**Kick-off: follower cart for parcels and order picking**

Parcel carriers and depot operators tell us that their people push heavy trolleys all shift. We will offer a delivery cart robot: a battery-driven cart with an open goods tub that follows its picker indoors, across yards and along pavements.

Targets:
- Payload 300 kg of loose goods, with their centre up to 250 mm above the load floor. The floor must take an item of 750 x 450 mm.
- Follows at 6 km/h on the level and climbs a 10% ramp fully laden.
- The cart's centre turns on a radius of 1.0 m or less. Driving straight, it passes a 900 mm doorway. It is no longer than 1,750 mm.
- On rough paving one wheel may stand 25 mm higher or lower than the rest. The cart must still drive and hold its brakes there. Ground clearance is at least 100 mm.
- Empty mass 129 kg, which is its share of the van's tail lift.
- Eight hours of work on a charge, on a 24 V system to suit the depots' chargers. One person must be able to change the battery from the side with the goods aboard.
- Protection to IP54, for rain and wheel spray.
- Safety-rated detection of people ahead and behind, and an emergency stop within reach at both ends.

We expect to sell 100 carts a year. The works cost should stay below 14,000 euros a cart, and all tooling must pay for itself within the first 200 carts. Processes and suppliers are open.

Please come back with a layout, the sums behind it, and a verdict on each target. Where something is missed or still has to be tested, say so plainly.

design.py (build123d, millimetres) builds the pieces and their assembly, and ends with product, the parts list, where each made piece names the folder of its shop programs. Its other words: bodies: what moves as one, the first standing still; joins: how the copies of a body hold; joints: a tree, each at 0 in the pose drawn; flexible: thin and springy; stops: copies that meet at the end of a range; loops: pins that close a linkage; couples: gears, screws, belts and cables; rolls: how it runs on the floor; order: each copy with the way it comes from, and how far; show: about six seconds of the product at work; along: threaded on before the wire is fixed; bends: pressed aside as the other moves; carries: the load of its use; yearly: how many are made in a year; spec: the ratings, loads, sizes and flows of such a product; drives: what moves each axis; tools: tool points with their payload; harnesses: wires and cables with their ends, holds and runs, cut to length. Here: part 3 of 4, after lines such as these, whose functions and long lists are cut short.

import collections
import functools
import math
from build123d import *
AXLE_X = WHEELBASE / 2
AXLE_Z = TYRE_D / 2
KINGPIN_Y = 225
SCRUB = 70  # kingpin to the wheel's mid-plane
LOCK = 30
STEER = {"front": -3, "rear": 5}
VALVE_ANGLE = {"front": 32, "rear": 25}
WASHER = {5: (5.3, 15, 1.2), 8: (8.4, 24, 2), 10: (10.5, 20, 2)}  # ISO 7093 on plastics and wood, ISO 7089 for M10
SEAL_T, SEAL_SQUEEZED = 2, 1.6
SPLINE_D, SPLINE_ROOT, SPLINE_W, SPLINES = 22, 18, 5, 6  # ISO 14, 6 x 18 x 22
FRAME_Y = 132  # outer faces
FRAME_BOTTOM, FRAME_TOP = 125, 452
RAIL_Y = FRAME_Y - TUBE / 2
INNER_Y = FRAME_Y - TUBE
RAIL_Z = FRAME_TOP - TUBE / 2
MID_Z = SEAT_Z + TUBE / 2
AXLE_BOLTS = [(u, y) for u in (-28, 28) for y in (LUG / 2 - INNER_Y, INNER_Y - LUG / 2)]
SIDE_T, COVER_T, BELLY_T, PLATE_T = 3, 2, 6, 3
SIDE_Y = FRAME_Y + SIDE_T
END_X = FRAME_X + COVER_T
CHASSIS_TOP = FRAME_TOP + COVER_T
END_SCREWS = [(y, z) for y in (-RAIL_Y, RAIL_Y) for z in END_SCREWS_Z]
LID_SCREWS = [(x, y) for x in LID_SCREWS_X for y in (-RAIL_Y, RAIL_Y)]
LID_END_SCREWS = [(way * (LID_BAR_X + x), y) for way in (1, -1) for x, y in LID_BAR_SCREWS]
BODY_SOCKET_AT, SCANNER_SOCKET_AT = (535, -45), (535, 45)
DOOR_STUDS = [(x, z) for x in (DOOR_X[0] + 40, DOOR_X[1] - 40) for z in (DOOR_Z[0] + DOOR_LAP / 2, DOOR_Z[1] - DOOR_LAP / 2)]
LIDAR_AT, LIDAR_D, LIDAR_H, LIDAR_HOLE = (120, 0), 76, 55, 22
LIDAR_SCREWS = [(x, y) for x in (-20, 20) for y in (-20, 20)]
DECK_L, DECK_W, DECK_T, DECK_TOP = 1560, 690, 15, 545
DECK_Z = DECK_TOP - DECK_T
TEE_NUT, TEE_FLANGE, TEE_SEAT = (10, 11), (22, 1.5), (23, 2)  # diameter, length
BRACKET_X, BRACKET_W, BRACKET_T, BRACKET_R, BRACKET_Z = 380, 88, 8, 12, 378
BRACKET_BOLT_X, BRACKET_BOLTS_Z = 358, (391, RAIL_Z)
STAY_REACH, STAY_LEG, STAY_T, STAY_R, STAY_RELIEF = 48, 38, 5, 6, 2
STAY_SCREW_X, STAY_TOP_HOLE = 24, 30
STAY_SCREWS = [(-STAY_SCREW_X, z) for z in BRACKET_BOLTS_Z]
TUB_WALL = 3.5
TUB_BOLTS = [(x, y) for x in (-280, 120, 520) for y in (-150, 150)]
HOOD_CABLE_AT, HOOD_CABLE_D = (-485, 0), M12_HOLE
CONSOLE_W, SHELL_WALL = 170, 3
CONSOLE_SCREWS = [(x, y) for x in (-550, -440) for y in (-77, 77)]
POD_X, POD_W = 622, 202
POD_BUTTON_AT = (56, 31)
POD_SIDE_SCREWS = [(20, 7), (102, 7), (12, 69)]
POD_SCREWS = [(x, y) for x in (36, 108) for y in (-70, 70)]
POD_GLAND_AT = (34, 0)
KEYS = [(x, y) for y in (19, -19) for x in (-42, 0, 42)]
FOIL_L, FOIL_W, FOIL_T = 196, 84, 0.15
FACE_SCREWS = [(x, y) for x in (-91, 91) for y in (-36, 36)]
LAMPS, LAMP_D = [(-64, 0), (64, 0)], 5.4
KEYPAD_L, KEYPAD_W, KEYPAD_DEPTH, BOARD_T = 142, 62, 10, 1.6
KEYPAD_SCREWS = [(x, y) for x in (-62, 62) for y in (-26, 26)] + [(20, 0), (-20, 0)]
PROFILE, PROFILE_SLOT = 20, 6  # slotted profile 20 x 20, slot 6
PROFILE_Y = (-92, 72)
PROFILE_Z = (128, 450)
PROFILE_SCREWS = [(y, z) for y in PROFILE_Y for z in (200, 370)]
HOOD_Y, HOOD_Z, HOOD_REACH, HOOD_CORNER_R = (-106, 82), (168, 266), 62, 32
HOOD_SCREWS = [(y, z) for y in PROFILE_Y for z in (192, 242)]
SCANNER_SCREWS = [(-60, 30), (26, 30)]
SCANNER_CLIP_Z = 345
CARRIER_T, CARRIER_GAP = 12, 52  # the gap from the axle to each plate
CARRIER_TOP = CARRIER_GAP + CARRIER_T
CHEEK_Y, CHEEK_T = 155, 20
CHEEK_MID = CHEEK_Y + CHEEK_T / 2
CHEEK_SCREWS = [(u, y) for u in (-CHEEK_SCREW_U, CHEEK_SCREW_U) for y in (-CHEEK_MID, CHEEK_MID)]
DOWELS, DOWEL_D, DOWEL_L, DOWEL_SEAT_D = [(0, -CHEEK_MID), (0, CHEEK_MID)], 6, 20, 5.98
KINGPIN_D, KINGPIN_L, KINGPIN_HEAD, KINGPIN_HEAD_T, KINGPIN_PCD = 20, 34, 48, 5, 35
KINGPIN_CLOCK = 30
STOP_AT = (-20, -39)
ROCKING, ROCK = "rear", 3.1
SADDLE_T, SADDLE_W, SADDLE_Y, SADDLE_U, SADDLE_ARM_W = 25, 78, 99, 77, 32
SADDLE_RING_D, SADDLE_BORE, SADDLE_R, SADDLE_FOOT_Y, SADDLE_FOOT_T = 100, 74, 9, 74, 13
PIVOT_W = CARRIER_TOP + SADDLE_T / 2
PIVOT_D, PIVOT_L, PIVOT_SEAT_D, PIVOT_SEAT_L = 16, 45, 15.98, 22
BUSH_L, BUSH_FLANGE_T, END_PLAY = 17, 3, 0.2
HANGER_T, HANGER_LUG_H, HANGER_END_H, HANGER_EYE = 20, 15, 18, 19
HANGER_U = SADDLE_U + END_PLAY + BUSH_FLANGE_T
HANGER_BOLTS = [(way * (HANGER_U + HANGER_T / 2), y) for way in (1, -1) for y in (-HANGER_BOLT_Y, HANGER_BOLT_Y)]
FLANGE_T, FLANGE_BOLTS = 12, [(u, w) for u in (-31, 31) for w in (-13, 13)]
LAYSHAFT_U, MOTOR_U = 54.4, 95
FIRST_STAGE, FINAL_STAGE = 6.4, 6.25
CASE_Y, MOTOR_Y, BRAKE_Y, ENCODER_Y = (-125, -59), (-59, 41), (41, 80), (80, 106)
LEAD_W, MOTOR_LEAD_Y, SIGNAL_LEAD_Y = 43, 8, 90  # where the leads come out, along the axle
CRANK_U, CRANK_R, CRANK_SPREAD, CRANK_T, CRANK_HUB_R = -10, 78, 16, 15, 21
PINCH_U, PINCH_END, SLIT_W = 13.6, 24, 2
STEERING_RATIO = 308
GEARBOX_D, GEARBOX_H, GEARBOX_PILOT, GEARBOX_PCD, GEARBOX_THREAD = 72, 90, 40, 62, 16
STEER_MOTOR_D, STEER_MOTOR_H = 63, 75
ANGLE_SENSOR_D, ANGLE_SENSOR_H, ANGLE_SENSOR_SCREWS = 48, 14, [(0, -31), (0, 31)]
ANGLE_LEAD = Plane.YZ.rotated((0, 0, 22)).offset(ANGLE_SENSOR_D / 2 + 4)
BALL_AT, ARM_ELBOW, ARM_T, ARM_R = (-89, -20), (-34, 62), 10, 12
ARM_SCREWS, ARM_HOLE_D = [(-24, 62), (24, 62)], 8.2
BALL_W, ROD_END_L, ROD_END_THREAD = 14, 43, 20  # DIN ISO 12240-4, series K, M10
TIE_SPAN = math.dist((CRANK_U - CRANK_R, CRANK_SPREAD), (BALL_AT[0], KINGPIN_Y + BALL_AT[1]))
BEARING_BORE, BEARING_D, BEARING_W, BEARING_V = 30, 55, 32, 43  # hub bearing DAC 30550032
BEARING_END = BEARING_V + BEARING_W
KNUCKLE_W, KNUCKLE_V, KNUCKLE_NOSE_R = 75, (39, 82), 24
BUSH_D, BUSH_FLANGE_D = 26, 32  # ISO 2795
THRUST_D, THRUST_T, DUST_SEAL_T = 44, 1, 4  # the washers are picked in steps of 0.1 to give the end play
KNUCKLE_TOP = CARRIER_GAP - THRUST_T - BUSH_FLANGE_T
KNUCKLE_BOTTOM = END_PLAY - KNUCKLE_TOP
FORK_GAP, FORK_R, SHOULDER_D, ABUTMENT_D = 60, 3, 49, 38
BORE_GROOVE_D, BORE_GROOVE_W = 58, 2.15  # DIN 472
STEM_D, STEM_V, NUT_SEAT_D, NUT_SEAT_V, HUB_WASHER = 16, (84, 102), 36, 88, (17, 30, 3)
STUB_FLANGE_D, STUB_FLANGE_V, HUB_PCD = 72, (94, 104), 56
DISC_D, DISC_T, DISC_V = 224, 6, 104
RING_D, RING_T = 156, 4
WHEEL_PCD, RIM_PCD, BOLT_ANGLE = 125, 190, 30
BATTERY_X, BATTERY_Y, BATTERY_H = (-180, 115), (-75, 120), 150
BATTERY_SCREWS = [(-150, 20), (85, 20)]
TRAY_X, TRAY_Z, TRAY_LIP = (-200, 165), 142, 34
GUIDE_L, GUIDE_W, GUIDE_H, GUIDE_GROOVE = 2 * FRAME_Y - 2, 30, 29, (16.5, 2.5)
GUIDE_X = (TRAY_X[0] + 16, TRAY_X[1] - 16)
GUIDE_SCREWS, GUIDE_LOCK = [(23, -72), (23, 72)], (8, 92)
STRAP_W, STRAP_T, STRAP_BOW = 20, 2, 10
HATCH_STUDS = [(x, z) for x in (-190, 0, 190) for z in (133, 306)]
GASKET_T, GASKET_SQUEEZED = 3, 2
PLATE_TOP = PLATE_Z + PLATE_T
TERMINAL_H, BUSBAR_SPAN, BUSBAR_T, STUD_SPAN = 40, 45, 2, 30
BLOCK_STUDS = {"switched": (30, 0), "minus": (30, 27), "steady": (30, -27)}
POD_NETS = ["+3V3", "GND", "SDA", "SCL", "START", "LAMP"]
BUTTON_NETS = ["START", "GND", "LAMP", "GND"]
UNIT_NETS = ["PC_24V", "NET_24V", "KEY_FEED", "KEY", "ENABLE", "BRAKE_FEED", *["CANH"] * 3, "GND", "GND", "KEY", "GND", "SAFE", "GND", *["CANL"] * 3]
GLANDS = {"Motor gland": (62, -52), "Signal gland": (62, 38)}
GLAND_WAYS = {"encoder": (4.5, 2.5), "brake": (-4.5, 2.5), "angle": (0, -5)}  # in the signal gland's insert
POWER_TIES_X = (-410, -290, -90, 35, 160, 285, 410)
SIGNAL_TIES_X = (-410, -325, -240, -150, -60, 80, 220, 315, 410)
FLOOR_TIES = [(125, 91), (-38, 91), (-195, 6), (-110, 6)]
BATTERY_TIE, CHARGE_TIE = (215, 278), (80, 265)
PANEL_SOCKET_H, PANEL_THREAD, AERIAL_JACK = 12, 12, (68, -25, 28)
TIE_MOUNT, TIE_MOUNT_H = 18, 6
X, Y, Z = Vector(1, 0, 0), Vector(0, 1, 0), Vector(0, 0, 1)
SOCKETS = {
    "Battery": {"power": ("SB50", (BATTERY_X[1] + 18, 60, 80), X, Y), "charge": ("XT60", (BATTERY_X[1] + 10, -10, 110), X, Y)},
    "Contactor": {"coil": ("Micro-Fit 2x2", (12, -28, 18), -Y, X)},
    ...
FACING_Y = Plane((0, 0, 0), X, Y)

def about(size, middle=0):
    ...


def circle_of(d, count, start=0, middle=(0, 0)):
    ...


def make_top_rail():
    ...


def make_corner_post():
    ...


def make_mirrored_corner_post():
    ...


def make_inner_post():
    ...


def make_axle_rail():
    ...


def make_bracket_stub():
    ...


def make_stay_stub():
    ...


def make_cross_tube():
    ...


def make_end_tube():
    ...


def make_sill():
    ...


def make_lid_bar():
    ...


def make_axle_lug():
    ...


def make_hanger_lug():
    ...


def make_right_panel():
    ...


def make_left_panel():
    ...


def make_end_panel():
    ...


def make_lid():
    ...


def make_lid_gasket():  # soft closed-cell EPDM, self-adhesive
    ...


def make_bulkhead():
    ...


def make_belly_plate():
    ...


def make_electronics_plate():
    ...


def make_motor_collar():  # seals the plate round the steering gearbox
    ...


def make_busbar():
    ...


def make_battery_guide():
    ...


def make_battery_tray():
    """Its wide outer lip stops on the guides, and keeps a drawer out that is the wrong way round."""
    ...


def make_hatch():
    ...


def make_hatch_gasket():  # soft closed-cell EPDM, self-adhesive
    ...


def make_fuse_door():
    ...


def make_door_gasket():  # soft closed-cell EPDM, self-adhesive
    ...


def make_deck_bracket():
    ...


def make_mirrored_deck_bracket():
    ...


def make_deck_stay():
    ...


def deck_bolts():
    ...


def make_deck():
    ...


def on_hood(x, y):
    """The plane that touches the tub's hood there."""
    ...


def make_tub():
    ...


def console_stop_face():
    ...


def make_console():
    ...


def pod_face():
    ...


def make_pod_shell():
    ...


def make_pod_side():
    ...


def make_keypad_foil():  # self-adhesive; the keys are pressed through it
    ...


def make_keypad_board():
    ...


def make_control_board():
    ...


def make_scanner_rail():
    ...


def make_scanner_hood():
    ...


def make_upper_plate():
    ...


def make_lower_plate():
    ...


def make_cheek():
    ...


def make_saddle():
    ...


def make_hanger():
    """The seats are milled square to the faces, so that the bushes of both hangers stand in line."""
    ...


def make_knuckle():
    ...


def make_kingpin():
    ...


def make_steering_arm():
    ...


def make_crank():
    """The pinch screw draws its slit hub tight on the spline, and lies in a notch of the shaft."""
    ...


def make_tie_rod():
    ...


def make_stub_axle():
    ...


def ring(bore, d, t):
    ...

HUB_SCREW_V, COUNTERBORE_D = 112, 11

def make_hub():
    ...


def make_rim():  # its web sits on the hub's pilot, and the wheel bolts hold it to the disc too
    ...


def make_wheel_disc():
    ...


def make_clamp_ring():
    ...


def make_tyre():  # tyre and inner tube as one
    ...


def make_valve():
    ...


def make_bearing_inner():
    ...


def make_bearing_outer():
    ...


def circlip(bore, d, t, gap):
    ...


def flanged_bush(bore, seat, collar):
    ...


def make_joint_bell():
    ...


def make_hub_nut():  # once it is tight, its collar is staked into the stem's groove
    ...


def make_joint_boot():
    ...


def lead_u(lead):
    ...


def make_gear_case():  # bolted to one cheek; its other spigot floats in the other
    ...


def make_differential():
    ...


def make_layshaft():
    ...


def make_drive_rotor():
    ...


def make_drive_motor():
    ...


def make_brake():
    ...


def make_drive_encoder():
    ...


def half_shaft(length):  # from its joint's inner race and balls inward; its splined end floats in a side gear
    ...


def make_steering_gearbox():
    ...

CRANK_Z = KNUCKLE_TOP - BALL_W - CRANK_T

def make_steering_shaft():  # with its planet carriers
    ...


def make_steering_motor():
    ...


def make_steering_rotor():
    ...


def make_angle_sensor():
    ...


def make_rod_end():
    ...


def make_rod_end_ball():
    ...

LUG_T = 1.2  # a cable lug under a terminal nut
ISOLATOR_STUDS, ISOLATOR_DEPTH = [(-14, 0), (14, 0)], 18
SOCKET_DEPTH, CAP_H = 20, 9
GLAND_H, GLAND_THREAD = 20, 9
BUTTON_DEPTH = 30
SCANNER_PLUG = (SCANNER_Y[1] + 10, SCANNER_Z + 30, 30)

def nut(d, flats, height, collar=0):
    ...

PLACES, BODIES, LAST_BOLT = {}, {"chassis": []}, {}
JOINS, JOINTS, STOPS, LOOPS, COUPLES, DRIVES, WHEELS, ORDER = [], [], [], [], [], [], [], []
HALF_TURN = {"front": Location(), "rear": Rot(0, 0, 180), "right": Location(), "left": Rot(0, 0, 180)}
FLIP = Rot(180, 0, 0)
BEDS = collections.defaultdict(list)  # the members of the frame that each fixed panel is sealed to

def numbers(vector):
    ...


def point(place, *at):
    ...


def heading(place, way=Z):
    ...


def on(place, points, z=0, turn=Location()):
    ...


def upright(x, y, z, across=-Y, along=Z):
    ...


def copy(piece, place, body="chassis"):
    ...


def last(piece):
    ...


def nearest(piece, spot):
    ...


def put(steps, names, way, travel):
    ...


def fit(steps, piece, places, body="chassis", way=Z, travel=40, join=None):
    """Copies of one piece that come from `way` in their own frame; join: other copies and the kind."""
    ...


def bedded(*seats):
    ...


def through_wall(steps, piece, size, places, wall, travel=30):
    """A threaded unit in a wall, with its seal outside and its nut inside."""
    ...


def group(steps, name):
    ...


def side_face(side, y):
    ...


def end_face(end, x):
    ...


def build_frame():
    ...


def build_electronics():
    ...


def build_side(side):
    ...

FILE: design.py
def linkage(crank, way):
    """For a crank angle and a side: the crank's pin, the arm's ball and the knuckle's angle."""
    pin = Vector(CRANK_U, 0) + Vector(-CRANK_R, way * CRANK_SPREAD).rotate(Axis.Z, crank)
    kingpin, arm = Vector(0, way * KINGPIN_Y), Vector(BALL_AT[0], way * BALL_AT[1])
    reach = pin - kingpin
    opening = math.degrees(math.acos((arm.length ** 2 + reach.length ** 2 - TIE_SPAN ** 2) / (2 * arm.length * reach.length)))
    swung = reach.normalized().rotate(Axis.Z, -way * opening) * arm.length
    return pin, kingpin + swung, math.degrees(math.atan2(arm.cross(swung).Z, arm.dot(swung)))


def hinge(name, base, place, way=Z, moves=None, **more):
    JOINTS.append({"name": name, "type": "hinge", "on": base, "moves": moves or name, "at": point(place), "axis": heading(place, way), **more})


def build_knuckle(steps, corner, swivel, spin, way):
    knuckle, wheel = f"{corner} knuckle", f"{corner} wheel"
    bore, ears = swivel * FACING_Y.location, [swivel * Pos(0, 0, KNUCKLE_TOP), swivel * Pos(0, 0, KNUCKLE_BOTTOM) * FLIP]
    housing = fit(steps, "Knuckle", swivel, knuckle)
    fit(steps, "Kingpin bush", ears, knuckle, join=(housing, "press"))
    fit(steps, "Dust seal", [ear * Pos(0, 0, BUSH_FLANGE_T / 2) for ear in ears], knuckle)
    rings = [copy("Bearing outer ring", bore * Pos(0, 0, BEARING_V), knuckle), copy("Bearing inner ring", spin * Pos(0, 0, BEARING_V), wheel)]
    put(steps, rings, heading(bore), 60)
    JOINS.append([rings[0], housing, "press"])
    fit(steps, "Bore circlip", bore * Pos(0, 0, BEARING_END), knuckle, join=(housing, "snap"))
    fit(steps, "Stub axle", spin, wheel, travel=80, join=(rings[1], "press"))
    arm = swivel * (Pos(0, 0, KNUCKLE_TOP) if way > 0 else Pos(0, 0, KNUCKLE_TOP + ARM_T) * Rot(0, 180, 0))
    fit(steps, "Steering arm", arm, knuckle, way=Z * way)
    fit(steps, "Cap screw M8x25", on(swivel, ARM_SCREWS, KNUCKLE_TOP + ARM_T), knuckle)


def build_steering_head(steps, end, axle, carrier):
    crank, body = axle * Pos(CRANK_U, 0) * Rot(0, 0, STEER[end]), f"{end} crank"
    seat, under = axle * Pos(CRANK_U, 0, CARRIER_TOP), axle * Pos(CRANK_U, 0, CARRIER_GAP)
    fit(steps, "Upper plate", axle * Pos(0, 0, CARRIER_GAP), carrier)
    unit = [copy("Steering gearbox", seat, carrier), copy("Steering shaft", crank * Pos(0, 0, CARRIER_TOP), body),
            copy("Steering motor", seat * Pos(0, 0, GEARBOX_H), carrier), copy("Steering rotor", seat * Pos(0, 0, GEARBOX_H), f"{end} steering rotor")]
    put(steps, unit, Z, 60)
    fit(steps, "Cap screw M6x25", on(under, circle_of(GEARBOX_PCD, 4, 45), 0, FLIP), carrier)
    sensor = [copy("Steering encoder", under, carrier), copy("Steering encoder ring", crank * Pos(0, 0, CARRIER_GAP - ANGLE_SENSOR_H), body)]
    put(steps, sensor, -Z, 40)
    JOINS.append([sensor[1], unit[1], "glue"])  # low-strength retaining compound
    fit(steps, "Button screw M4x10", on(under, ANGLE_SENSOR_SCREWS, -3, FLIP), carrier)
    fit(steps, "Crank", crank * Pos(0, 0, CRANK_Z), body, way=-Z, join=(unit[1], "clamp"))
    fit(steps, "Cap screw M8x40", crank * upright(PINCH_U, CRANK_HUB_R, CRANK_Z + CRANK_T / 2, X, Y), body, travel=50)
    hinge(f"{end} steering", carrier, seat, moves=body, range=[-LOCK - STEER[end], LOCK - STEER[end]])
    hinge(f"{end} steering rotor", carrier, seat * Pos(0, 0, GEARBOX_H))
    COUPLES.append({"follows": f"{end} steering rotor", "drive": f"{end} steering", "ratio": STEERING_RATIO, "between": [unit[3], unit[1]], "unit": True})
    DRIVES.append({"joint": f"{end} steering", "by": unit[2:], "rated": 80, "peak": 120, "speed": 58})


def build_tie_rod(steps, corner, end, axle, way):
    pin, ball, _ = linkage(STEER[end], way)
    body, level = f"{corner} tie rod", Z * (KNUCKLE_TOP - BALL_W / 2)
    rod, own = axle * Plane((pin + ball) / 2 + level, Z, ball - pin).location, group(steps, f"{corner} tie rod set")
    eyes = [axle * Plane(a + level, b - a, Z).location for a, b in ((pin, ball), (ball, pin))]
    carriers = (f"{end} crank", f"{corner} knuckle")
    fit(own, "Tie rod", rod, body)
    for eye, carrier, hand in zip(eyes, carriers, ("Left-hand", "Right-hand")):
        fit(own, f"{hand} lock nut", eye * upright(ROD_END_L, 0, 0, Y, X), body, way=-Z)
        put(own, [copy(f"{hand} rod end", eye, body), copy(f"{hand} rod end ball", eye, carrier)], heading(eye, -X), 30)
    put(steps, [f"@{corner} tie rod set"], heading(axle, -X), 60)
    fit(steps, "Button screw M10x25", eyes[0] * Pos(0, 0, BALL_W / 2), carriers[0])
    fit(steps, "Cap screw M10x25", eyes[1] * FLIP * Pos(0, 0, BALL_W / 2), carriers[1])
    hinge(body, carriers[0], eyes[0])  # both ends are ball joints, which only swing level
    LOOPS.append({"between": [body, carriers[1]], "at": point(eyes[1]), "axis": numbers(Z)})


def build_pivot(steps, axle, carrier):
    """The rocking axle keeps all four wheels loaded, so that the open differentials drive and brake on uneven ground."""
    saddle = fit(steps, "Saddle", axle * Pos(0, 0, CARRIER_TOP), carrier, travel=180)
    fit(steps, "Cap screw M10x25", on(axle, AXLE_BOLTS, CARRIER_TOP + SADDLE_FOOT_T), carrier)
    for way, name in ((1, "outer hanger"), (-1, "inner hanger")):
        fit(steps, "Pivot pin", axle * upright(way * (SADDLE_U - PIVOT_SEAT_L), 0, PIVOT_W, Y, X * way), carrier, join=(saddle, "press"))
        own, place = group(steps, name), axle * upright(way * (HANGER_U + HANGER_T), 0, PIVOT_W, -Y * way, -X * way)
        hanger = fit(own, "Hanger", place)
        fit(own, "Pivot bush", place * Pos(0, 0, HANGER_T), join=(hanger, "press"))
        put(steps, [f"@{name}"], heading(place, -Z), 40)
    hinge(carrier, "chassis", axle * Pos(0, 0, PIVOT_W), -X, range=[-ROCK, ROCK], holds_by="load")
    for way in (1, -1):
        rail, _ = nearest("Axle rail", (axle.position.X, way * RAIL_Y, MID_Z))
        STOPS.append({"joint": carrier, "at": way * ROCK, "between": [last("Upper plate"), rail]})

def build_axle(end):
    steps, axle = group(ORDER, f"{end} axle"), HALF_TURN[end] * Pos(AXLE_X, 0, AXLE_Z)
    carrier = f"{end} carrier" if end == ROCKING else "chassis"
    case = [copy(piece, axle, carrier) for piece in ("Gear case", "Drive motor", "Brake", "Drive encoder")]
    gears, spins = {}, {}
    for piece, body, u in (("Differential", f"{end} drive", 0), ("Layshaft", f"{end} layshaft", LAYSHAFT_U), ("Drive rotor", f"{end} drive rotor", MOTOR_U)):
        gears[body] = copy(piece, axle * Pos(u, 0), body)
        hinge(body, carrier, Pos(*point(axle, u, sum(CASE_Y) / 2)), Y)
    drive, layshaft, rotor = gears
    train = [(layshaft, drive, -FINAL_STAGE), (rotor, layshaft, -FIRST_STAGE)]
    DRIVES.append({"joint": drive, "by": [case[1], gears[rotor]], "rated": 60, "peak": 120, "speed": 552, "brake": True})
    put(steps, case + list(gears.values()), Z, 100)
    for way in (1, -1):
        cheek = fit(steps, "Cheek", axle * FACING_Y.offset(way * CHEEK_MID - CHEEK_T / 2).location, carrier, way=Z * way, travel=60)
        fit(steps, "Dowel", [axle * Pos(0, way * CHEEK_MID) * turn * Pos(0, 0, CARRIER_GAP - DOWEL_L / 2) for turn in (Location(), FLIP)], carrier, join=(cheek, "press"))
        fit(steps, "Stop nut", axle * upright(STOP_AT[0], way * (CHEEK_Y + CHEEK_T), STOP_AT[1], X, Y * way), carrier)
        fit(steps, "Stop screw", axle * upright(STOP_AT[0], way * (KINGPIN_Y - KNUCKLE_NOSE_R - 5.3), STOP_AT[1], Z, Y * way), carrier)
    fit(steps, "Cap screw M8x30", on(axle * Plane.XZ.location, FLANGE_BOLTS, CHEEK_Y + CHEEK_T), carrier)
    fit(steps, "Lower plate", axle * Pos(0, 0, -CARRIER_GAP) * FLIP, carrier)
    build_steering_head(group(steps, f"{end} steering head"), end, axle, carrier)
    put(steps, [f"@{end} steering head"], Z, 80)
    fit(steps, "Cap screw M8x25", on(axle, CHEEK_SCREWS, CARRIER_TOP) + on(axle, CHEEK_SCREWS, -CARRIER_TOP, FLIP), carrier)
    for way in (1, -1):
        left = (way > 0) == (end == "front")
        corner = f"{end} {'left' if left else 'right'}"
        knuckle, wheel, shaft = [f"{corner} {body}" for body in ("knuckle", "wheel", "half shaft")]
        kingpin = axle * Pos(0, way * KINGPIN_Y) * Rot(0, 0, 90 - 90 * way)
        swivel, inward = kingpin * Rot(0, 0, linkage(STEER[end], way)[2]), kingpin * Plane.XZ.location
        spin = spins[corner] = swivel * FACING_Y.location * Rot(0, 0, 180 + VALVE_ANGLE[end])
        hinge(f"{corner} kingpin", carrier, kingpin, moves=knuckle)
        hinge(wheel, knuckle, spin * Pos(0, 0, SCRUB), Z if left else -Z)
        hinge(shaft, carrier, Pos(*point(axle, 0, CASE_Y[way > 0])), Y)
        gears[shaft], gears[wheel] = copy("Long half shaft" if way > 0 else "Short half shaft", inward, shaft), copy("Joint bell", spin, wheel)
        put(steps, [gears[shaft], gears[wheel], copy("Joint boot", inward, shaft)], heading(kingpin, Y), 360)
        train = [(shaft, wheel, 1), (drive, shaft, 1), *train]
        build_knuckle(group(steps, f"{corner} knuckle set"), corner, swivel, spin, way)
        put(steps, [f"@{corner} knuckle set"], heading(spin), 140)
        fit(steps, "Hub washer", spin * Pos(0, 0, NUT_SEAT_V), wheel)
        fit(steps, "Hub nut", spin * Pos(0, 0, NUT_SEAT_V + HUB_WASHER[2]), wheel)
        heads = [kingpin * turn * Pos(0, 0, CARRIER_TOP) for turn in (Location(), Rot(0, 180, 0))]
        fit(steps, "Thrust bearing", [kingpin * Pos(0, 0, w) for w in (CARRIER_GAP - THRUST_T, -CARRIER_GAP)], carrier, way=X * way, travel=70)
        fit(steps, "Kingpin", heads, carrier, travel=50)
        fit(steps, "Button screw M5x16", [screw for head in heads for screw in on(head, circle_of(KINGPIN_PCD, 3, KINGPIN_CLOCK), KINGPIN_HEAD_T)], carrier)
        build_tie_rod(steps, corner, end, axle, way)
    COUPLES.extend({"follows": follower, "drive": driver, "ratio": ratio, "between": [gears[follower], gears[driver]], "unit": True} for follower, driver, ratio in train)
    if end == ROCKING:
        build_pivot(steps, axle, carrier)
    put(ORDER, [f"@{end} axle"], -Z, 330)
    if end == ROCKING:
        bolts = fit(ORDER, "Button screw M8x35", on(axle, HANGER_BOLTS, PLATE_TOP - AXLE_Z))
    else:
        fit(ORDER, "Washer M10", on(axle, AXLE_BOLTS, PLATE_TOP - AXLE_Z))
        bolts = fit(ORDER, "Cap screw M10x55", on(axle, AXLE_BOLTS, PLATE_TOP - AXLE_Z + WASHER[10][2]), travel=60)
    LAST_BOLT[end] = bolts[-1]
    return spins


def build_end(end):
    steps, turn, face = group(ORDER, f"{end} end"), HALF_TURN[end], end_face(end, END_X)
    panel = fit(steps, "End panel", turn * upright(END_X, 0, 0, -Y, -X), join=bedded(*BEDS[f"{end} end"]))
    rails = fit(steps, "Scanner rail", on(turn, [(END_X + PROFILE / 2, y) for y in PROFILE_Y], PROFILE_Z[0]), way=X, join=bedded(panel))
    for screws, z, way in ((PROFILE_SCREWS, 1.8, FLIP), (HOOD_SCREWS, PROFILE - 1.8, Location())):
        for level in (0, 1):
            put(steps, [copy("Slot nut", place) for place in on(face, screws[level::2], z, way)], Z, 280)
    fit(steps, "Button screw M5x8", on(face, PROFILE_SCREWS, -COVER_T, FLIP))
    hood = face * Pos(0, 0, PROFILE)
    fit(steps, "Scanner hood", hood)
    fit(steps, "Button screw M5x8", on(hood, HOOD_SCREWS, COVER_T))
    put(steps, [copy("Scanner", hood), copy("Scanner light", hood)], heading(hood), 70)
    fit(steps, "Button screw M5x8", on(hood * Plane.XZ.location, SCANNER_SCREWS, -HOOD_Z[0]))
    fit(steps, "Tie mount", turn * upright(END_X + PROFILE / 2, PROFILE_Y[1] + PROFILE / 2, SCANNER_CLIP_Z, Z, Y), join=(rails[1], "glue"))
    for piece, at in (("Body socket", BODY_SOCKET_AT), ("Scanner socket", SCANNER_SOCKET_AT)):
        through_wall(steps, piece, 16, on(turn, [at], CHASSIS_TOP), COVER_T)
    ORDER.append({"put": [f"@{end} end"], "path": [heading(turn, X * 5), [0, 0, 12], heading(turn, X * 130)]})
    fit(ORDER, "Button screw M6x16", on(face, END_SCREWS))


def ring_studs():
    """The studs that take cable lugs."""
    fuse, fuses, isolator = PLACES["Main fuse"][0], PLACES["Fuse block"][0], PLACES["Isolator"][0]
    return {"fuse in": ("Main fuse-1", fuse * Pos(STUD_SPAN / 2, 0, TERMINAL_H)), "fuse out": ("Main fuse-1", fuse * Pos(-STUD_SPAN / 2, 0, TERMINAL_H + BUSBAR_T)),
            **{stud: ("Fuse block-1", fuses * Pos(*BLOCK_STUDS[stud], TERMINAL_H)) for stud in ("minus", "steady")},
            **{f"isolator {stud}": ("Isolator-1", isolator * Pos(*at, -ISOLATOR_DEPTH) * FLIP) for stud, at in zip(("in", "out"), ISOLATOR_STUDS)}}


def close_chassis():
    for _, stud in ring_studs().values():
        ORDER.append({"put": [copy("Terminal nut", stud * Pos(0, 0, LUG_T))], "path": [heading(stud, Z * 25), [0, 0, 110]]})
    steps, tray, face = group(ORDER, "battery drawer"), Pos(0, 0, TRAY_Z), side_face("left", SIDE_Y)
    fit(steps, "Battery tray", tray)
    fit(steps, "Battery", tray)
    strap = tray * Pos(0, BATTERY_Y[1] + COVER_T)
    fit(steps, "Button screw M6x12", [tray * upright(x, BATTERY_Y[0] - COVER_T, z, X, -Y) for x, z in BATTERY_SCREWS])
    fit(steps, "Drawer strap", strap, way=Y)
    fit(steps, "Button screw M6x12", [strap * upright(x, STRAP_T, z, X, Y) for x, z in BATTERY_SCREWS])
    put(ORDER, ["@battery drawer"], Y, 230)
    plunger = copy("Drawer plunger", Pos(GUIDE_X[1] + GUIDE_LOCK[0], GUIDE_LOCK[1], FRAME_BOTTOM + GUIDE_H))
    ORDER.append({"put": [plunger], "path": [[0, 0, 40], [0, 70, 0]]})
    for cover, gasket, at in (("Hatch", "Hatch gasket", HATCH_STUDS), ("Fuse door", "Door gasket", DOOR_STUDS)):
        fit(ORDER, gasket, face, join=("Left panel-1", "glue"))
        fit(ORDER, "Gasket stop M5", on(face, at))
        fit(ORDER, cover, face * Pos(0, 0, GASKET_SQUEEZED))
        fit(ORDER, "Hatch nut", on(face, at, GASKET_SQUEEZED + SIDE_T))
    top = Pos(0, 0, FRAME_TOP)
    fit(ORDER, "Lid gasket", top, join=("Top rail-1", "Top rail-2", "Lid bar-1", "Lid bar-2", "glue"))
    fit(ORDER, "Gasket stop M6", on(top, LID_SCREWS + LID_END_SCREWS))
    steps, under = group(ORDER, "lid"), top * Pos(*LIDAR_AT, GASKET_SQUEEZED)
    lid = fit(steps, "Lid", top * Pos(0, 0, GASKET_SQUEEZED))
    fit(steps, "Lidar", under * Pos(0, 0, COVER_T), join=bedded(lid))
    fit(steps, "Button screw M4x8", on(under, LIDAR_SCREWS, 0, FLIP))
    put(ORDER, ["@lid"], Z, 40)
    fit(ORDER, "Button screw M6x16", on(top, LID_SCREWS, GASKET_SQUEEZED + COVER_T))
    fit(ORDER, "Button screw M6x10", on(top, LID_END_SCREWS, GASKET_SQUEEZED + COVER_T))


def build_wheel(corner, spin):
    body = f"{corner} wheel"
    fit(ORDER, "Hub", spin, body)
    fit(ORDER, "Cap screw M6x16", on(spin, circle_of(HUB_PCD, 8), HUB_SCREW_V), body)
    steps = group(ORDER, f"{corner} wheel set")
    rim = fit(steps, "Rim", spin, body)
    WHEELS.append([body, fit(steps, "Tyre", spin * Pos(0, 0, SCRUB), body, travel=100, join=(rim, "press"))])  # air pressure seats its beads
    valve = copy("Valve", spin, body)  # it is part of the inner tube, and goes in with it
    JOINS.append([valve, rim, "press"])
    steps.append({"put": [valve], "path": [heading(spin, -X * 8), heading(spin, -Z * 90)]})
    fit(steps, "Wheel disc", spin * Pos(0, 0, DISC_V), body)
    fit(steps, "Button screw M6x16", on(spin, circle_of(RIM_PCD, 6, BOLT_ANGLE), DISC_V + DISC_T), body)
    put(ORDER, [f"@{corner} wheel set"], heading(spin), 120)
    fit(ORDER, "Clamp ring", spin * Pos(0, 0, DISC_V + DISC_T), body)
    fit(ORDER, "Button screw M10x30", on(spin, circle_of(WHEEL_PCD, 4, BOLT_ANGLE), DISC_V + DISC_T + RING_T), body)


def build_brackets(side):
    face, sealed = side_face(side, SIDE_Y), bedded(f"{side.title()} panel-1")
    fit(ORDER, "Deck bracket", face * Pos(BRACKET_X, 0), join=sealed)
    fit(ORDER, "Mirrored deck bracket", face * Pos(-BRACKET_X, 0), join=sealed)
    fit(ORDER, "Button screw M10x30", on(face, [(x, z) for x in about(2 * BRACKET_BOLT_X) for z in BRACKET_BOLTS_Z], BRACKET_T))
    fit(ORDER, "Deck stay", HALF_TURN[side] * upright(0, -SIDE_Y, 0, -Y, -X), way=X, join=sealed)
    fit(ORDER, "Button screw M6x20", on(face, STAY_SCREWS, STAY_T))


def set_inserts(steps, places, shell):
    fit(steps, "Insert", places, travel=12, join=(shell, "press"))  # knurled, and melted in with a hot tip


def build_tub(body):
    steps, tub = group(body, "tub"), Pos(0, 0, DECK_TOP)
    console = fit(steps, "Console", tub)
    feet = [tub * on_hood(*screw).location for screw in CONSOLE_SCREWS]
    set_inserts(steps, [place * Pos(0, 0, 1) * FLIP for place in feet], console)
    through_wall(steps, "Stop button", 22, [tub * console_stop_face().location], SHELL_WALL)
    shell, outlet = group(steps, "tub shell"), tub * on_hood(*HOOD_CABLE_AT).location
    fit(shell, "Tub", tub, join=bedded(console))
    fit(shell, "Cable gland M12", outlet * Pos(0, 0, -TUB_WALL) * FLIP, travel=15)
    fit(shell, "Panel nut M12", outlet)
    put(steps, ["@tub shell"], -Z, 200)
    fit(steps, "Washer M5", [place * Pos(0, 0, -TUB_WALL) * FLIP for place in feet], travel=20)
    fit(steps, "Button screw M5x12", [place * Pos(0, 0, -TUB_WALL - WASHER[5][2]) * FLIP for place in feet], travel=20)
    put(body, ["@tub"], Z, 60)
    washer = WASHER[8][2]
    fit(body, "Washer M8", on(tub, TUB_BOLTS, TUB_WALL))
    fit(body, "Button screw M8x35", on(tub, TUB_BOLTS, TUB_WALL + washer))
    fit(body, "Washer M8", on(tub, TUB_BOLTS, -DECK_T, FLIP))
    fit(body, "Lock nut M8", on(tub, TUB_BOLTS, -DECK_T - washer, FLIP))


def build_pod(body):
    steps, pod = group(body, "pod"), Pos(POD_X, 0, DECK_TOP)
    shell, seat = fit(steps, "Pod shell", pod, join=bedded("Deck-1")), pod * pod_face().offset(-KEYPAD_DEPTH).location
    set_inserts(steps, on(pod, POD_SCREWS, 0, FLIP), shell)
    keypad = group(steps, "keypad")
    board = fit(keypad, "Keypad board", seat * Pos(0, 0, -BOARD_T))
    fit(keypad, "Keypad key", on(seat, KEYS), join=(board, "solder"))
    steps.append({"put": ["@keypad"], "path": [heading(seat, -Z * (KEYPAD_DEPTH + 0.5)), [0, POD_W, 0]]})
    fit(steps, "Tapping screw", on(seat, KEYPAD_SCREWS, -BOARD_T, FLIP), travel=12)
    foil = fit(steps, "Keypad foil", pod * pod_face().location, join=(shell, "glue"))
    fit(steps, "Tapping screw", on(pod * pod_face().location, FACE_SCREWS, FOIL_T))
    for piece, at in (("Key dome", KEYS), ("Lamp lens", LAMPS)):
        fit(steps, piece, on(pod * pod_face().location, at, FOIL_T), join=(foil, "glue"))
    through_wall(steps, "Cable gland M12", 12, on(pod, [POD_GLAND_AT], 0, FLIP), SHELL_WALL, travel=12)
    for button, inner, turn in (("Start button", POD_W / 2, Location()), ("Stop button", -POD_W / 2 - COVER_T, FLIP)):
        own, side = group(steps, f"{button.lower()} side"), pod * Plane.XZ.offset(inner).location
        middle = on(side, [POD_BUTTON_AT, *POD_SIDE_SCREWS], COVER_T / 2, turn)
        fit(own, "Pod side", side, join=bedded(shell))
        through_wall(own, button, 22, [middle[0] * Pos(0, 0, COVER_T / 2)], COVER_T)
        put(steps, [f"@{button.lower()} side"], heading(middle[0]), 45)
        fit(steps, "Tapping screw", [place * Pos(0, 0, COVER_T / 2) for place in middle[1:]])
    put(body, ["@pod"], Z, 60)
    fit(body, "Washer M5", on(pod, POD_SCREWS, -DECK_T, FLIP))
    fit(body, "Button screw M5x25", on(pod, POD_SCREWS, -DECK_T - WASHER[5][2], FLIP))


def build_body():
    """Deck, tub and pod lift off the brackets as one, after ten screws from below and two plugs."""
    body, deck = group(ORDER, "body"), Pos(0, 0, DECK_Z)
    board = fit(body, "Deck", deck)
    fit(body, "Tee nut", on(deck, deck_bolts(), DECK_T - TEE_SEAT[1]), join=(board, "press"))
    build_tub(body)
    build_pod(body)
    put(ORDER, ["@body"], Z, 120)
    for way in (1, -1):
        seats = [deck * Pos(x, y, -STAY_T if abs(x) == STAY_SCREW_X else -BRACKET_T) * FLIP for x, y in deck_bolts() if way * y > 0]
        for piece, z in (("Washer M8", 0), ("Cap screw M8x20", WASHER[8][2])):
            ORDER.append({"put": [copy(piece, seat * Pos(0, 0, z)) for seat in seats], "path": [[0, 0, -30], [0, way * DECK_W / 2, 0]]})


build_frame()
build_electronics()
build_side("right")
build_side("left")
SPINS = {**build_axle("front"), **build_axle("rear")}
build_end("front")
build_end("rear")
close_chassis()
build_brackets("right")
build_brackets("left")
build_body()
for wheel_corner, wheel_spin in SPINS.items():
    build_wheel(wheel_corner, wheel_spin)


#
# Rail    Source                                         Volts  Amps
# BAT     pack, isolator, main fuse 80 A                 25.6   62 without end, 140 peak
# DRIVE   BAT through both contactors, 40 A an axle      25.6   30 without end, 70 peak
# STEER   each drive controller's 7.5 A outlet           25.6   5 without end, 10 peak
# VIN     converter on BAT, 7.5 A fuse                   24     4; with the key off it only feeds the key switch
# +24V    VIN through the control board's main switch    24     1.5: computer and PoE switch; on with the key, off once the computer has shut down
# BRAKE   +24V through the board and the safety relay    24     1.8: both brakes
# +3V3    control board, by way of its 5 V module        3.3    0.1: controller, gyro, CAN, keypad, start button
#
# Drive motor and encoder: their axle's drive controller, by the motor and encoder leads.
# Brakes: two contacts in series of the safety relay, by the signal loom and the brake leads; the control board feeds these only while it drives.
# Steering motor and encoder: their axle's steering controller, by the steering motor and steering encoder leads.
# Scanners and lidar: the PoE switch, by their cables. Keypad and start button: the control board, by the pod cable.
# Each stop button and each scanner's pair of safe outputs has a two-channel input of the safety relay. Any of them makes it cut both brake coils,
# take the torque off both drives and drop both contactors, whatever the software does.
# At a start it checks both mirror contacts and closes the first contactor; the second follows 0.5 s later, once the resistor across it has charged the drives.
# The charger's plug opens a contact in series with the key switch, which feeds the safety relay: the cart can't drive off while it is plugged in.

HARNESSES = []
WORLD = Location()
STOP_COLOURS = ["brown", "white", "grey", "violet"]
POD_COLOURS = ["red", "black", "green", "yellow", "blue", "pink"]
REAR_STOP_NETS, FRONT_STOP_NETS = [[f"{end}_STOP_{pin}" for pin in ("A1", "A2", "B1", "B2")] for end in ("REAR", "FRONT")]
LAN_NETS, LAN_COLOURS = ["TX+", "TX-", "RX+", "RX-"], ["yellow", "orange", "white", "blue"]
RJ45_PINS = (1, 2, 3, 6)  # IEEE 802.3: the two pairs of 100BASE-TX and of PoE mode A
BRAKE_PLUG = (48, 52, 168)  # about the middle of the axle


def end_on(piece, k, by, at, out, row=None, **more):
    place = PLACES[piece][k - 1]
    return {"on": f"{piece}-{k}", "by": by, "at": point(place, *at), "out": heading(place, out), **({"row": heading(place, row)} if row else {}), **more}


def plug(piece, socket, k=1, **more):
    return end_on(piece, k, *SOCKETS[piece][socket], **more)


def lug(stud, out):
    unit, place = ring_studs()[stud]
    return {"on": unit, "by": "ring M6", "at": point(place), "out": numbers(out.normalized()), "row": heading(place)}


def tie(spot, bundle, piece="Tie mount"):
    mount, place = nearest(piece, spot)
    return {"tie": mount, "at": point(place, 0, 0, TIE_MOUNT_H + bundle / 2), "along": heading(place, X)}


def grip(piece, spot, way=(0, 0)):
    body, place = nearest(piece, spot)
    return {"by": body, "at": point(place, *way, (GLAND_H - GLAND_THREAD) / 2), "along": heading(place)}


def field_nets(end):
    """PoE is isolated, so a scanner's safe outputs have their own return from the safety relay."""
    return [f"{end.upper()}_OSSD_{channel}" for channel in "AB"] + ["GND"]


def brake_plug(end, out, mate):
    axle = HALF_TURN[end] * Pos(AXLE_X, 0, AXLE_Z)
    return {"by": "Micro-Fit 2x1", "at": point(axle, *BRAKE_PLUG), "out": numbers(out), "row": numbers(X), "mates": mate}


def run(place, *stations, **more):
    via = [point(place, *station) if isinstance(station, tuple) else station for station in stations]
    return {"via": via, **more} if more else via


def wires(a, b, size, nets, colours, amps, first=(1, 1)):
    return [[net, f"{a}.{first[0] + k}", f"{b}.{first[1] + k}", f"{size} {colour}", amps] for k, (net, colour) in enumerate(zip(nets, colours))]


def pair(a, b, size, net, amps):
    return wires(a, b, size, [net, "GND"], ["red", "black"], amps)


def cable(kind, d, nets=(), colours=(), amps=0.1, a="a", b="b", b_pins=()):
    cores = [[net, str(k), str(b_pins[k - 1] if b_pins else k), colour, amps] for k, (net, colour) in enumerate(zip(nets, colours), 1)]
    return {"kind": kind, "d": d, "from": a, "to": b, **({"cores": cores} if cores else {"amps": amps})}


def harness(name, after, ends, runs, holds=None, wires=(), cables=()):
    HARNESSES.append({"name": name, "after": after, "ends": ends, "holds": holds or {}, "runs": runs, "wires": list(wires), "cables": list(cables)})


def wire_axle(end, k):
    """The axle's leads keep their plugs: these pass the plate, and the split glands close round the leads."""
    axle, name, after = HALF_TURN[end] * Pos(AXLE_X, 0, AXLE_Z), end.title(), LAST_BOLT[end]
    steering = 3 - k
    glands = {lead: {"gland": grip("Signal gland", point(axle), way)} for lead, way in GLAND_WAYS.items()}
    outlets = {lead: end_on(piece, k, "lead", (lead_u(lead), SIGNAL_LEAD_Y, LEAD_W), -Y, X) for lead, piece in (("brake", "Brake"), ("encoder", "Drive encoder"))}
    # The shrink tube's hot-melt lining fills the gaps between the three wires, so that the gland seals on a round bundle.
    harness(f"{name} motor leads", after,
            {"a": end_on("Drive motor", k, "lead", (GLANDS["Motor gland"][0], MOTOR_LEAD_Y, LEAD_W), -Y, X), "b": plug("Drive controller", "motor", k)},
            [run(axle, "a", 103, "gland", cover="shrink"), run(axle, "gland", 170, (98, -47, 195), "b")], {"gland": grip("Motor gland", point(axle))},
            wires("a", "b", "4 mm2 silicone", "UVW", ["yellow", "green", "blue"], 35))
    harness(f"{name} brake lead", after, {"a": outlets["brake"], "b": brake_plug(end, -Z, f"Signal loom.{end}_brake")},
            [run(axle, "a", 100, "gland", 54, "b")], glands["brake"], cables=[cable("2x0.5 cable", 5, ["BRAKE", "GND"], ["brown", "blue"], 0.9)])
    harness(f"{name} encoder lead", after, {"a": outlets["encoder"], "b": plug("Drive controller", "encoder", k)},
            [run(axle, "a", 100, "gland", 165, (102, 46, 190), "b")], glands["encoder"],
            cables=[cable("8x0.14 screened cable", 5.4, ["+5V", "GND", "A", "B", "INDEX", "HALL_U", "HALL_V", "HALL_W"], POD_COLOURS + STOP_COLOURS)])
    harness(f"{name} steering encoder lead", after,
            {"a": end_on("Steering encoder", k, "lead", ANGLE_LEAD.from_local_coords((0, -8)), ANGLE_LEAD.z_dir, Z), "b": plug("Steering controller", "angle", steering)},
            [run(axle, "a", 105, (52, 26, 54), "gland", 185, (46, 40, 195), (20, 66, 180), "b")], glands["angle"],
            cables=[cable("4x0.25 cable", 5, ["+5V", "GND", "ANGLE_1", "ANGLE_2"], POD_COLOURS)])
    harness(f"{name} steering motor lead", after,
            {"a": end_on("Steering motor", k, "lead", (-STEER_MOTOR_D / 2 - 4, 0, 32), -X, Y), "b": plug("Steering controller", "motor", steering)},
            [run(axle, "a", 140, (-64, 20, 187), (-45, 55, 188), "b", cover="twisted")], wires=wires("a", "b", "1 mm2", ["M1", "M2"], ["red", "black"], 5))
    harness(f"{name} steering supply", after, {"a": plug("Drive controller", "steering", k), "b": plug("Steering controller", "supply", steering)},
            [run(axle, "a", 120, (76, 46, 200), "b", cover="twisted")],
            wires=pair("a", "b", "1 mm2", "STEER", 5) + wires("a", "b", "AWG22", ["CANH", "CANL"], ["yellow", "green"], 0.1, (3, 3)))
    turn = HALF_TURN[end]
    harness(f"{name} scanner cable", "Lid-1",
            {"a": end_on("Scanner", k, "M12 8", SCANNER_PLUG, X), "b": end_on("Scanner socket", k, "M12 8", (0, 0, PANEL_SOCKET_H), Z, exit=heading(turn, (X + Y).normalized()))},
            [run(turn, "a", 185, (638, 118, 235), "clip", 210, (600, 91, 460), "b")], {"clip": tie(point(turn, END_X, PROFILE_Y[1], SCANNER_CLIP_Z), 6)},
            cables=[cable("white Cat6 cable", 5.6, LAN_NETS + field_nets(end), LAN_COLOURS + ["brown", "grey", "black"], 0.2)])


def wire_power():
    """The SB50 plug has 16 mm2 contacts, which UL 1977 rates at 120 A."""
    after, heavy = "@rear end", "16 mm2 silicone"
    harness("Battery cable", after, {"pack": plug("Battery", "power", after="@battery drawer", amps=120), "plus": lug("isolator in", -Z), "minus": lug("minus", X)},
            [run(WORLD, "pack", 120, (198, 85, 228), "gap"), run(WORLD, "gap", 87, "plus"), run(WORLD, "gap", 130, (190, 100, 320), "front", 165, "rear", 98, "minus")],
            {"gap": tie((BATTERY_TIE[0], FRAME_Y, BATTERY_TIE[1]), 15), "front": tie((*FLOOR_TIES[0], PLATE_TOP), 8), "rear": tie((*FLOOR_TIES[1], PLATE_TOP), 8)},
            [["PACK", "pack.1", "plus.1", f"{heavy} red", 62], ["GND", "pack.2", "minus.1", f"{heavy} black", 62]])
    harness("Isolator link", after, {"a": lug("isolator out", Z), "b": lug("fuse in", X)}, [run(WORLD, "a", 155, (158, 88, 404), (150, 58, 365), "b")],
            wires=[["ISOLATED", "a.1", "b.1", f"{heavy} red", 62]])
    harness("Steady link", after, {"a": lug("fuse out", -X - Y), "b": lug("steady", X)}, [run(WORLD, "a", 190, (10, 20, 350), (-60, 20, 350), "b")],
            wires=[["BAT", "a.1", "b.1", f"{heavy} red", 2]])
    ties = {f"t{k}": tie((x, INNER_Y, RAIL_Z), 11) for k, x in enumerate(POWER_TIES_X)}
    for k, (end, stations) in enumerate((("front", ["a", 140, "t2", 127, "t3", 127, "t4", 127, "t5", 127, "t6", 205, (474, 60, 432), (504, 5, 415), "b"]),
                                         ("rear", ["a", 155, "t1", 122, "t0", 190, (-480, 40, 432), "b"])), 1):
        harness(f"{end.title()} drive supply", after, {"a": plug("Fuse block", end, keyed="labels; both outlets are alike"), "b": plug("Drive controller", "supply", k)},
                [run(WORLD, *stations)], {name: hold for name, hold in ties.items() if name in stations}, pair("a", "b", "6 mm2 silicone", "DRIVE", 30))
    harness("Converter feed", after, {"a": plug("Fuse block", "logic"), "b": plug("Converter", "in")}, [run(WORLD, "a", 125, (-240, 70, 385), "b", cover="twisted")],
            wires=pair("a", "b", "1 mm2", "LOGIC", 4.2))
    harness("Board feed", after, {"a": plug("Converter", "out"), "b": {"board": "Control board-1", "ref": "J1"}},
            [run(WORLD, "a", 115, (-235, 5, 368), "b", cover="twisted")], wires=pair("a", "b", "0.75 mm2", "VIN", 4))
    harness("Charging lead", after, {"a": end_on("Charge socket", 1, "solder", (0, 0, -SOCKET_DEPTH), -Z, Y, pitch=8), "b": plug("Battery", "charge", after="@battery drawer")},
            [run(WORLD, "a", 120, (14, -94, 282), "tie", 260, (180, -105, 256), (195, -40, 252), "b")], {"tie": tie((CHARGE_TIE[0], -FRAME_Y, CHARGE_TIE[1]), 8)},
            pair("a", "b", "2.5 mm2 silicone", "CHARGE", 15))


def wire_signals():
    """The leads of the M12 sockets pass panel and nut first, and get their plugs afterwards."""
    after, keyed = "@rear end", "coding pins"
    under = ("lead", (0, 0, -PANEL_THREAD), -Z, X)
    ends = {"units": {"board": "Control board-1", "ref": "J2"}, "pod": {"board": "Control board-1", "ref": "J3", "fitted_in_place": True},
            "relay": plug("Safety relay", "board", keyed=keyed), "drives": plug("Safety relay", "drives", keyed=keyed),
            "computer": plug("Computer", "bus"), "switch": plug("Network switch", "supply"),
            "key": end_on("Key switch", 1, "solder", (0, 0, -SOCKET_DEPTH), -Z, X, pitch=6),
            "interlock": end_on("Charge socket", 1, "solder", (-8, 0, -SOCKET_DEPTH), -Z, Y, pitch=4)}
    ties, row = {f"t{k}": tie((x, -INNER_Y, RAIL_Z), 13) for k, x in enumerate(SIGNAL_TIES_X)}, len(UNIT_NETS) // 2
    outlets = [(["computer.1", "computer.2"], ["red", "black"], 0.7), (["switch.1", "switch.2"], ["red", "black"], 0.8), (["interlock.1", "key.2"], ["red", "orange"], 0.4),
               (["relay.1", "relay.2"], ["orange", "black"], 0.4), (["relay.3", "relay.4"], ["blue", "white"], 0.1), (["relay.5", "relay.6"], ["brown", "black"], 1.8)]
    loom = [[UNIT_NETS[pin + half * row - 1], f"units.{pin + half * row}", pins[half], f"AWG22 {colours[half]}", amps]
            for pin, (pins, colours, amps) in enumerate(outlets, 1) for half in (0, 1)]
    loom += wires("interlock", "key", "AWG22", ["UNPLUGGED"], ["violet"], 0.4, (2, 1))
    loom += wires("pod", "front", "AWG26", POD_NETS, POD_COLOURS, 0.1)
    bus = [{"kind": "2x0.25 twisted pair cable", "d": 3.6, "from": "units", "to": node,
            "cores": [["CANH", str(pin), str(first), "yellow", 0.1], ["CANL", str(pin + row), str(first + 1), "green", 0.1]]}
           for pin, (node, first) in enumerate([("computer", 3), ("front_drive", 1), ("rear_drive", 1)], len(outlets) + 1)]
    for k, (end, stop_nets, stop_pin) in enumerate((("front", FRONT_STOP_NETS, len(POD_NETS) + 1), ("rear", REAR_STOP_NETS, 1)), 1):
        ends.update({end: end_on("Body socket", k, *under), f"{end}_scanner": end_on("Scanner socket", k, *under),
                     f"{end}_inputs": plug("Safety relay", end, keyed=keyed, fitted_in_place=True), f"{end}_port": plug("Network switch", end, fitted_in_place=True),
                     f"{end}_drive": plug("Drive controller", "can", k), f"{end}_brake": brake_plug(end, Z, f"{end.title()} brake lead.b")})
        loom += wires(end, f"{end}_inputs", "AWG24", stop_nets, STOP_COLOURS, 0.1, (stop_pin, 1))
        loom += wires(f"{end}_scanner", f"{end}_inputs", "AWG24", field_nets(end), ["pink", "green", "black"], 0.1, (5, 5))
        loom += wires("drives", f"{end}_drive", "AWG24", ["STO_A", "STO_B"], ["orange", "violet"], 0.1, (4 * k - 3, 3))
        loom += wires("drives", f"{end}_brake", "AWG22", ["BRAKE", "GND"], ["brown", "blue"], 0.9, (4 * k - 1, 1))
        bus.append(cable("Cat6 cable", 5, LAN_NETS, LAN_COLOURS, 0.2, f"{end}_scanner", f"{end}_port", RJ45_PINS))
    runs = [run(WORLD, "t0", 86, "t1", 86, "t2", 91, "t3", 91, "t4", 142, "t5", 142, "t6", 96, "t7", 96, "t8", cover="braid"),
            run(WORLD, "t0", 165, (-500, -58, 408), "rear_scanner"), run(WORLD, "t0", 220, (-455, -40, 432), (-505, 30, 412), "rear", cover="braid"),
            run(WORLD, "t0", 210, (-450, -60, 425), (-490, 10, 405), "rear_drive"), run(WORLD, "t0", 105, "rear_brake", cover="twisted"),
            run(WORLD, "t2", 115, "relay", cover="braid"), run(WORLD, "t2", 165, "drives", cover="braid"),
            run(WORLD, "t2", 130, "front_inputs", cover="braid"), run(WORLD, "t0", 145, "rear_inputs", cover="braid"),
            run(WORLD, "t4", 140, "units", cover="braid"), run(WORLD, "t4", 160, "pod", cover="braid"),
            run(WORLD, "t4", 135, (10, -104, 395), "post", 120, (72, -100, 370), (35, -92, 348), "key", cover="twisted"),
            run(WORLD, "post", 150, (62, -110, 366), (38, -108, 330), (-5, -106, 306), "interlock", cover="twisted"),
            run(WORLD, "t5", 140, (45, -72, 415), "computer", cover="braid"),
            run(WORLD, "t6", 135, "switch", cover="twisted"), run(WORLD, "t6", 150, "rear_port"), run(WORLD, "t8", 170, "front_port"),
            run(WORLD, "t8", 165, (510, -58, 412), "front", cover="braid"), run(WORLD, "t8", 225, (455, -40, 432), (505, 30, 408), "front_scanner", cover="braid"),
            run(WORLD, "t8", 165, "front_drive"), run(WORLD, "t8", 195, (448, -50, 425), (452, 20, 415), "front_brake", cover="twisted")]
    harness("Signal loom", after, ends, runs, {**ties, "post": tie((0, -FRAME_Y, PLATE_TOP), 3.5, "Tie post")}, loom, bus)
    harness("Coil leads", after, {"relay": plug("Safety relay", "coils", keyed=keyed), **{f"k{k}": plug("Contactor", "coil", k, keyed="by the lengths of their leads") for k in (1, 2)}},
            [run(WORLD, "relay", 125, (-258, -12, 364), (-232, 4, 325), "rear", 86, "front", cover="braid"), run(WORLD, "front", 60, "k2", cover="twisted"),
             run(WORLD, "front", 140, (-10, 0, 316), "k1", cover="twisted")],
            {"rear": tie((*FLOOR_TIES[2], PLATE_TOP), 6), "front": tie((*FLOOR_TIES[3], PLATE_TOP), 6)},
            [wire for k in (1, 2) for wire in wires("relay", f"k{k}", "AWG24", [f"COIL_{k}", "GND", f"TEST_{k}", f"MIRROR_{k}"],
                                                   ["orange", "black", "white", "grey"], 0.2, (4 * k - 3, 1))])
    harness("Lidar lead", after, {"a": end_on("Lidar", 1, "lead", (0, 0, 0), -Z, X), "b": plug("Network switch", "lidar")},
            [run(WORLD, "a", 270, (160, 10, 395), (250, -15, 420), "b")], cables=[cable("Cat6 cable", 5, amps=0.2)])
    harness("Buzzer leads", after, {"a": end_on("Buzzer", 1, "lead", (0, 0, -SOCKET_DEPTH), -Z, X), "b": {"board": "Control board-1", "ref": "J5"}},
            [run(WORLD, "a", 235, (-270, 45, 392), (-200, 0, 375), "b", cover="twisted")], wires=wires("a", "b", "AWG24", ["+5V", "BUZZ"], ["red", "black"], 0.02))
    harness("Patch lead", after, {"a": plug("Computer", "lan"), "b": plug("Network switch", "computer")}, [run(WORLD, "a", 180, (232, 0, 418), "b")], cables=[cable("Cat6 cable", 5)])
    harness("Service lead", after, {"a": end_on("Service socket", 1, "lead", (0, 0, -SOCKET_DEPTH), -Z, X), "b": plug("Computer", "usb")},
            [run(WORLD, "a", 150, "b")], cables=[cable("USB cable", 4, amps=0.5)])
    harness("Aerial lead", after, {"a": end_on("Aerial", 1, *under), "b": end_on("Computer", 1, "SMA", AERIAL_JACK, X)},
            [run(WORLD, "a", 200, (153, -85, 400), (238, -68, 362), "b")], cables=[cable("coax RG174", 2.8)])


def wire_body():
    pod, tub, back = Pos(POD_X, 0, DECK_TOP), Pos(0, 0, DECK_TOP), ("solder", (0, 0, -BUTTON_DEPTH), -Z, X)
    socket = ("M12 12", (0, 0, PANEL_SOCKET_H), Z)
    harness("Console cable", "Panel nut M22-4", {"a": end_on("Stop button", 1, *back, pitch=4), "b": end_on("Body socket", 2, *socket, after="@body", fitted_in_place=True)},
            [run(tub, "a", 60, "gland", 235, (-480, 15, 110), (-535, 45, 10), "b")], {"gland": {**grip("Cable gland M12", point(tub * on_hood(*HOOD_CABLE_AT).location)), "after": "@tub shell"}},
            cables=[cable("4x0.25 cable", 4.8, REAR_STOP_NETS, STOP_COLOURS)])
    harness("Pod cable", last("Panel nut M12"),
            {"a": end_on("Body socket", 1, *socket, exit=numbers(X), after="@body", fitted_in_place=True), "b": {"by": "strip", "at": point(pod, *POD_GLAND_AT, 16.5 - SEAL_SQUEEZED), "along": numbers(Z)},
             "keypad": {"board": "Keypad board-1", "ref": "J1"}, "stop": end_on("Stop button", 2, *back, pitch=4)},
            [run(pod, "a", 166, (10, -12, -58), "gland", 22, "b"), run(pod, "b", 82, (42, 16, 30), (58, 36, 20), "keypad"), run(pod, "b", 135, (30, 15, 52), (38, 48, 40), "stop")],
            {"gland": grip("Cable gland M12", point(pod))}, wires("b", "keypad", "0.14 mm2", POD_NETS, POD_COLOURS, 0.1) + wires("b", "stop", "0.14 mm2", FRONT_STOP_NETS, STOP_COLOURS, 0.1, (7, 1)),
            [cable("10x0.14 screened cable", 5.6, POD_NETS + FRONT_STOP_NETS, POD_COLOURS + STOP_COLOURS)])
    harness("Start button leads", last("Panel nut M12"), {"a": {"board": "Keypad board-1", "ref": "J2"}, "b": end_on("Start button", 1, *back, pitch=4)},
            [run(pod, "a", 125, (52, -30, 16), (30, -38, 32), "b")], wires=wires("a", "b", "AWG26", BUTTON_NETS, ["blue", "black", "pink", "black"], 0.1))


for axle_number, axle_end in enumerate(STEER, 1):
    wire_axle(axle_end, axle_number)
wire_power()
wire_signals()
wire_body()


def placed(piece, shape):
    return [place * shape for place in PLACES[piece]]


if __name__ == "__main__":
    assembly = Compound(children=[
        *placed("Top rail", make_top_rail()),  # Top rail

        *placed("Corner post", make_corner_post()),  # Corner post
        *placed("Mirrored corner post", make_mirrored_corner_post()),  # Mirrored corner post
        *placed("Inner post", make_inner_post()),  # Inner post
        *placed("Axle rail", make_axle_rail()),  # Axle rail
        *placed("Bracket stub", make_bracket_stub()),  # Bracket stub
        *placed("Stay stub", make_stay_stub()),  # Stay stub
        *placed("Cross tube", make_cross_tube()),  # Cross tube
        *placed("End tube", make_end_tube()),  # End tube
        *placed("Sill", make_sill()),  # Sill
        *placed("Lid bar", make_lid_bar()),  # Lid bar
        *placed("Axle lug", make_axle_lug()),  # Axle lug
        *placed("Hanger lug", make_hanger_lug()),  # Hanger lug
        *placed("Right panel", make_right_panel()),  # Right panel
        *placed("Left panel", make_left_panel()),  # Left panel
        *placed("End panel", make_end_panel()),  # End panel
        *placed("Lid", make_lid()),  # Lid
        *placed("Hatch", make_hatch()),  # Hatch
        *placed("Fuse door", make_fuse_door()),  # Fuse door
        *placed("Deck bracket", make_deck_bracket()),  # Deck bracket
        *placed("Mirrored deck bracket", make_mirrored_deck_bracket()),  # Mirrored deck bracket
        *placed("Deck stay", make_deck_stay()),  # Deck stay
        *placed("Bulkhead", make_bulkhead()),  # Bulkhead
        *placed("Scanner hood", make_scanner_hood()),  # Scanner hood
        *placed("Pod side", make_pod_side()),  # Pod side
        *placed("Belly plate", make_belly_plate()),  # Belly plate
        *placed("Electronics plate", make_electronics_plate()),  # Electronics plate
        *placed("Battery tray", make_battery_tray()),  # Battery tray
        *placed("Motor collar", make_motor_collar()),  # Motor collar
        *placed("Hatch gasket", make_hatch_gasket()),  # Hatch gasket
        *placed("Door gasket", make_door_gasket()),  # Door gasket
        *placed("Lid gasket", make_lid_gasket()),  # Lid gasket
        *placed("Keypad foil", make_keypad_foil()),  # Keypad foil
        *placed("Busbar", make_busbar()),  # Busbar
        *placed("Battery guide", make_battery_guide()),  # Battery guide
        *placed("Deck", make_deck()),  # Deck
        *placed("Tub", make_tub()),  # Tub
        *placed("Console", make_console()),  # Console
        *placed("Pod shell", make_pod_shell()),  # Pod shell
        *placed("Keypad board", make_keypad_board()),  # Keypad board
        *placed("Control board", make_control_board()),  # Control board
        *placed("Scanner rail", make_scanner_rail()),  # Scanner rail
        *placed("Upper plate", make_upper_plate()),  # Upper plate
        *placed("Lower plate", make_lower_plate()),  # Lower plate
        *placed("Cheek", make_cheek()),  # Cheek
        *placed("Saddle", make_saddle()),  # Saddle
        *placed("Hanger", make_hanger()),  # Hanger
        *placed("Knuckle", make_knuckle()),  # Knuckle
        *placed("Kingpin", make_kingpin()),  # Kingpin
        *placed("Steering arm", make_steering_arm()),  # Steering arm
        *placed("Crank", make_crank()),  # Crank
        *placed("Tie rod", make_tie_rod()),  # Tie rod
        *placed("Stub axle", make_stub_axle()),  # Stub axle
        *placed("Hub", make_hub()),  # Hub
        *placed("Rim", make_rim()),  # Rim
        *placed("Wheel disc", make_wheel_disc()),  # Wheel disc
        *placed("Clamp ring", make_clamp_ring()),  # Clamp ring
        *placed("Tyre", make_tyre()),  # Tyre
        *placed("Valve", make_valve()),  # Valve
        *placed("Gear case", make_gear_case()),  # Gear case
        *placed("Drive motor", make_drive_motor()),  # Drive motor
        *placed("Drive rotor", make_drive_rotor()),  # Drive rotor
        *placed("Brake", make_brake()),  # Brake
        *placed("Drive encoder", make_drive_encoder()),  # Drive encoder
        *placed("Layshaft", make_layshaft()),  # Layshaft
        *placed("Differential", make_differential()),  # Differential
        *placed("Long half shaft", half_shaft(KINGPIN_Y - sum(CASE_Y) / 2 - 1)),  # Long half shaft
        *placed("Short half shaft", half_shaft(KINGPIN_Y + sum(CASE_Y) / 2 - 1)),  # Short half shaft
        *placed("Joint bell", make_joint_bell()),  # Joint bell
        *placed("Joint boot", make_joint_boot()),  # Joint boot
        *placed("Hub washer", ring(*HUB_WASHER)),  # Hub washer
        *placed("Hub nut", make_hub_nut()),  # Hub nut
        *placed("Steering gearbox", make_steering_gearbox()),  # Steering gearbox
        *placed("Steering shaft", make_steering_shaft()),  # Steering shaft
        *placed("Steering motor", make_steering_motor()),  # Steering motor
        *placed("Steering rotor", make_steering_rotor()),  # Steering rotor
        *placed("Steering encoder", make_angle_sensor()),  # Steering encoder
        *placed("Steering encoder ring", ring(SPLINE_D, 28, ANGLE_SENSOR_H)),  # Steering encoder ring
        *placed("Right-hand rod end", make_rod_end()),  # Right-hand rod end
        *placed("Right-hand rod end ball", make_rod_end_ball()),  # Right-hand rod end ball
        *placed("Left-hand rod end", make_rod_end()),  # Left-hand rod end
        *placed("Left-hand rod end ball", make_rod_end_ball()),  # Left-hand rod end ball
        *placed("Right-hand lock nut", nut(10, 16, 5)),  # Right-hand lock nut
        *placed("Left-hand lock nut", nut(10, 16, 5)),  # Left-hand lock nut
        *placed("Bearing inner ring", make_bearing_inner()),  # Bearing inner ring
        *placed("Bearing outer ring", make_bearing_outer()),  # Bearing outer ring
        *placed("Bore circlip", circlip(SHOULDER_D, BORE_GROOVE_D, 2, 12)),  # Bore circlip
        *placed("Kingpin bush", flanged_bush(KINGPIN_D, BUSH_D, BUSH_FLANGE_D)),  # Kingpin bush
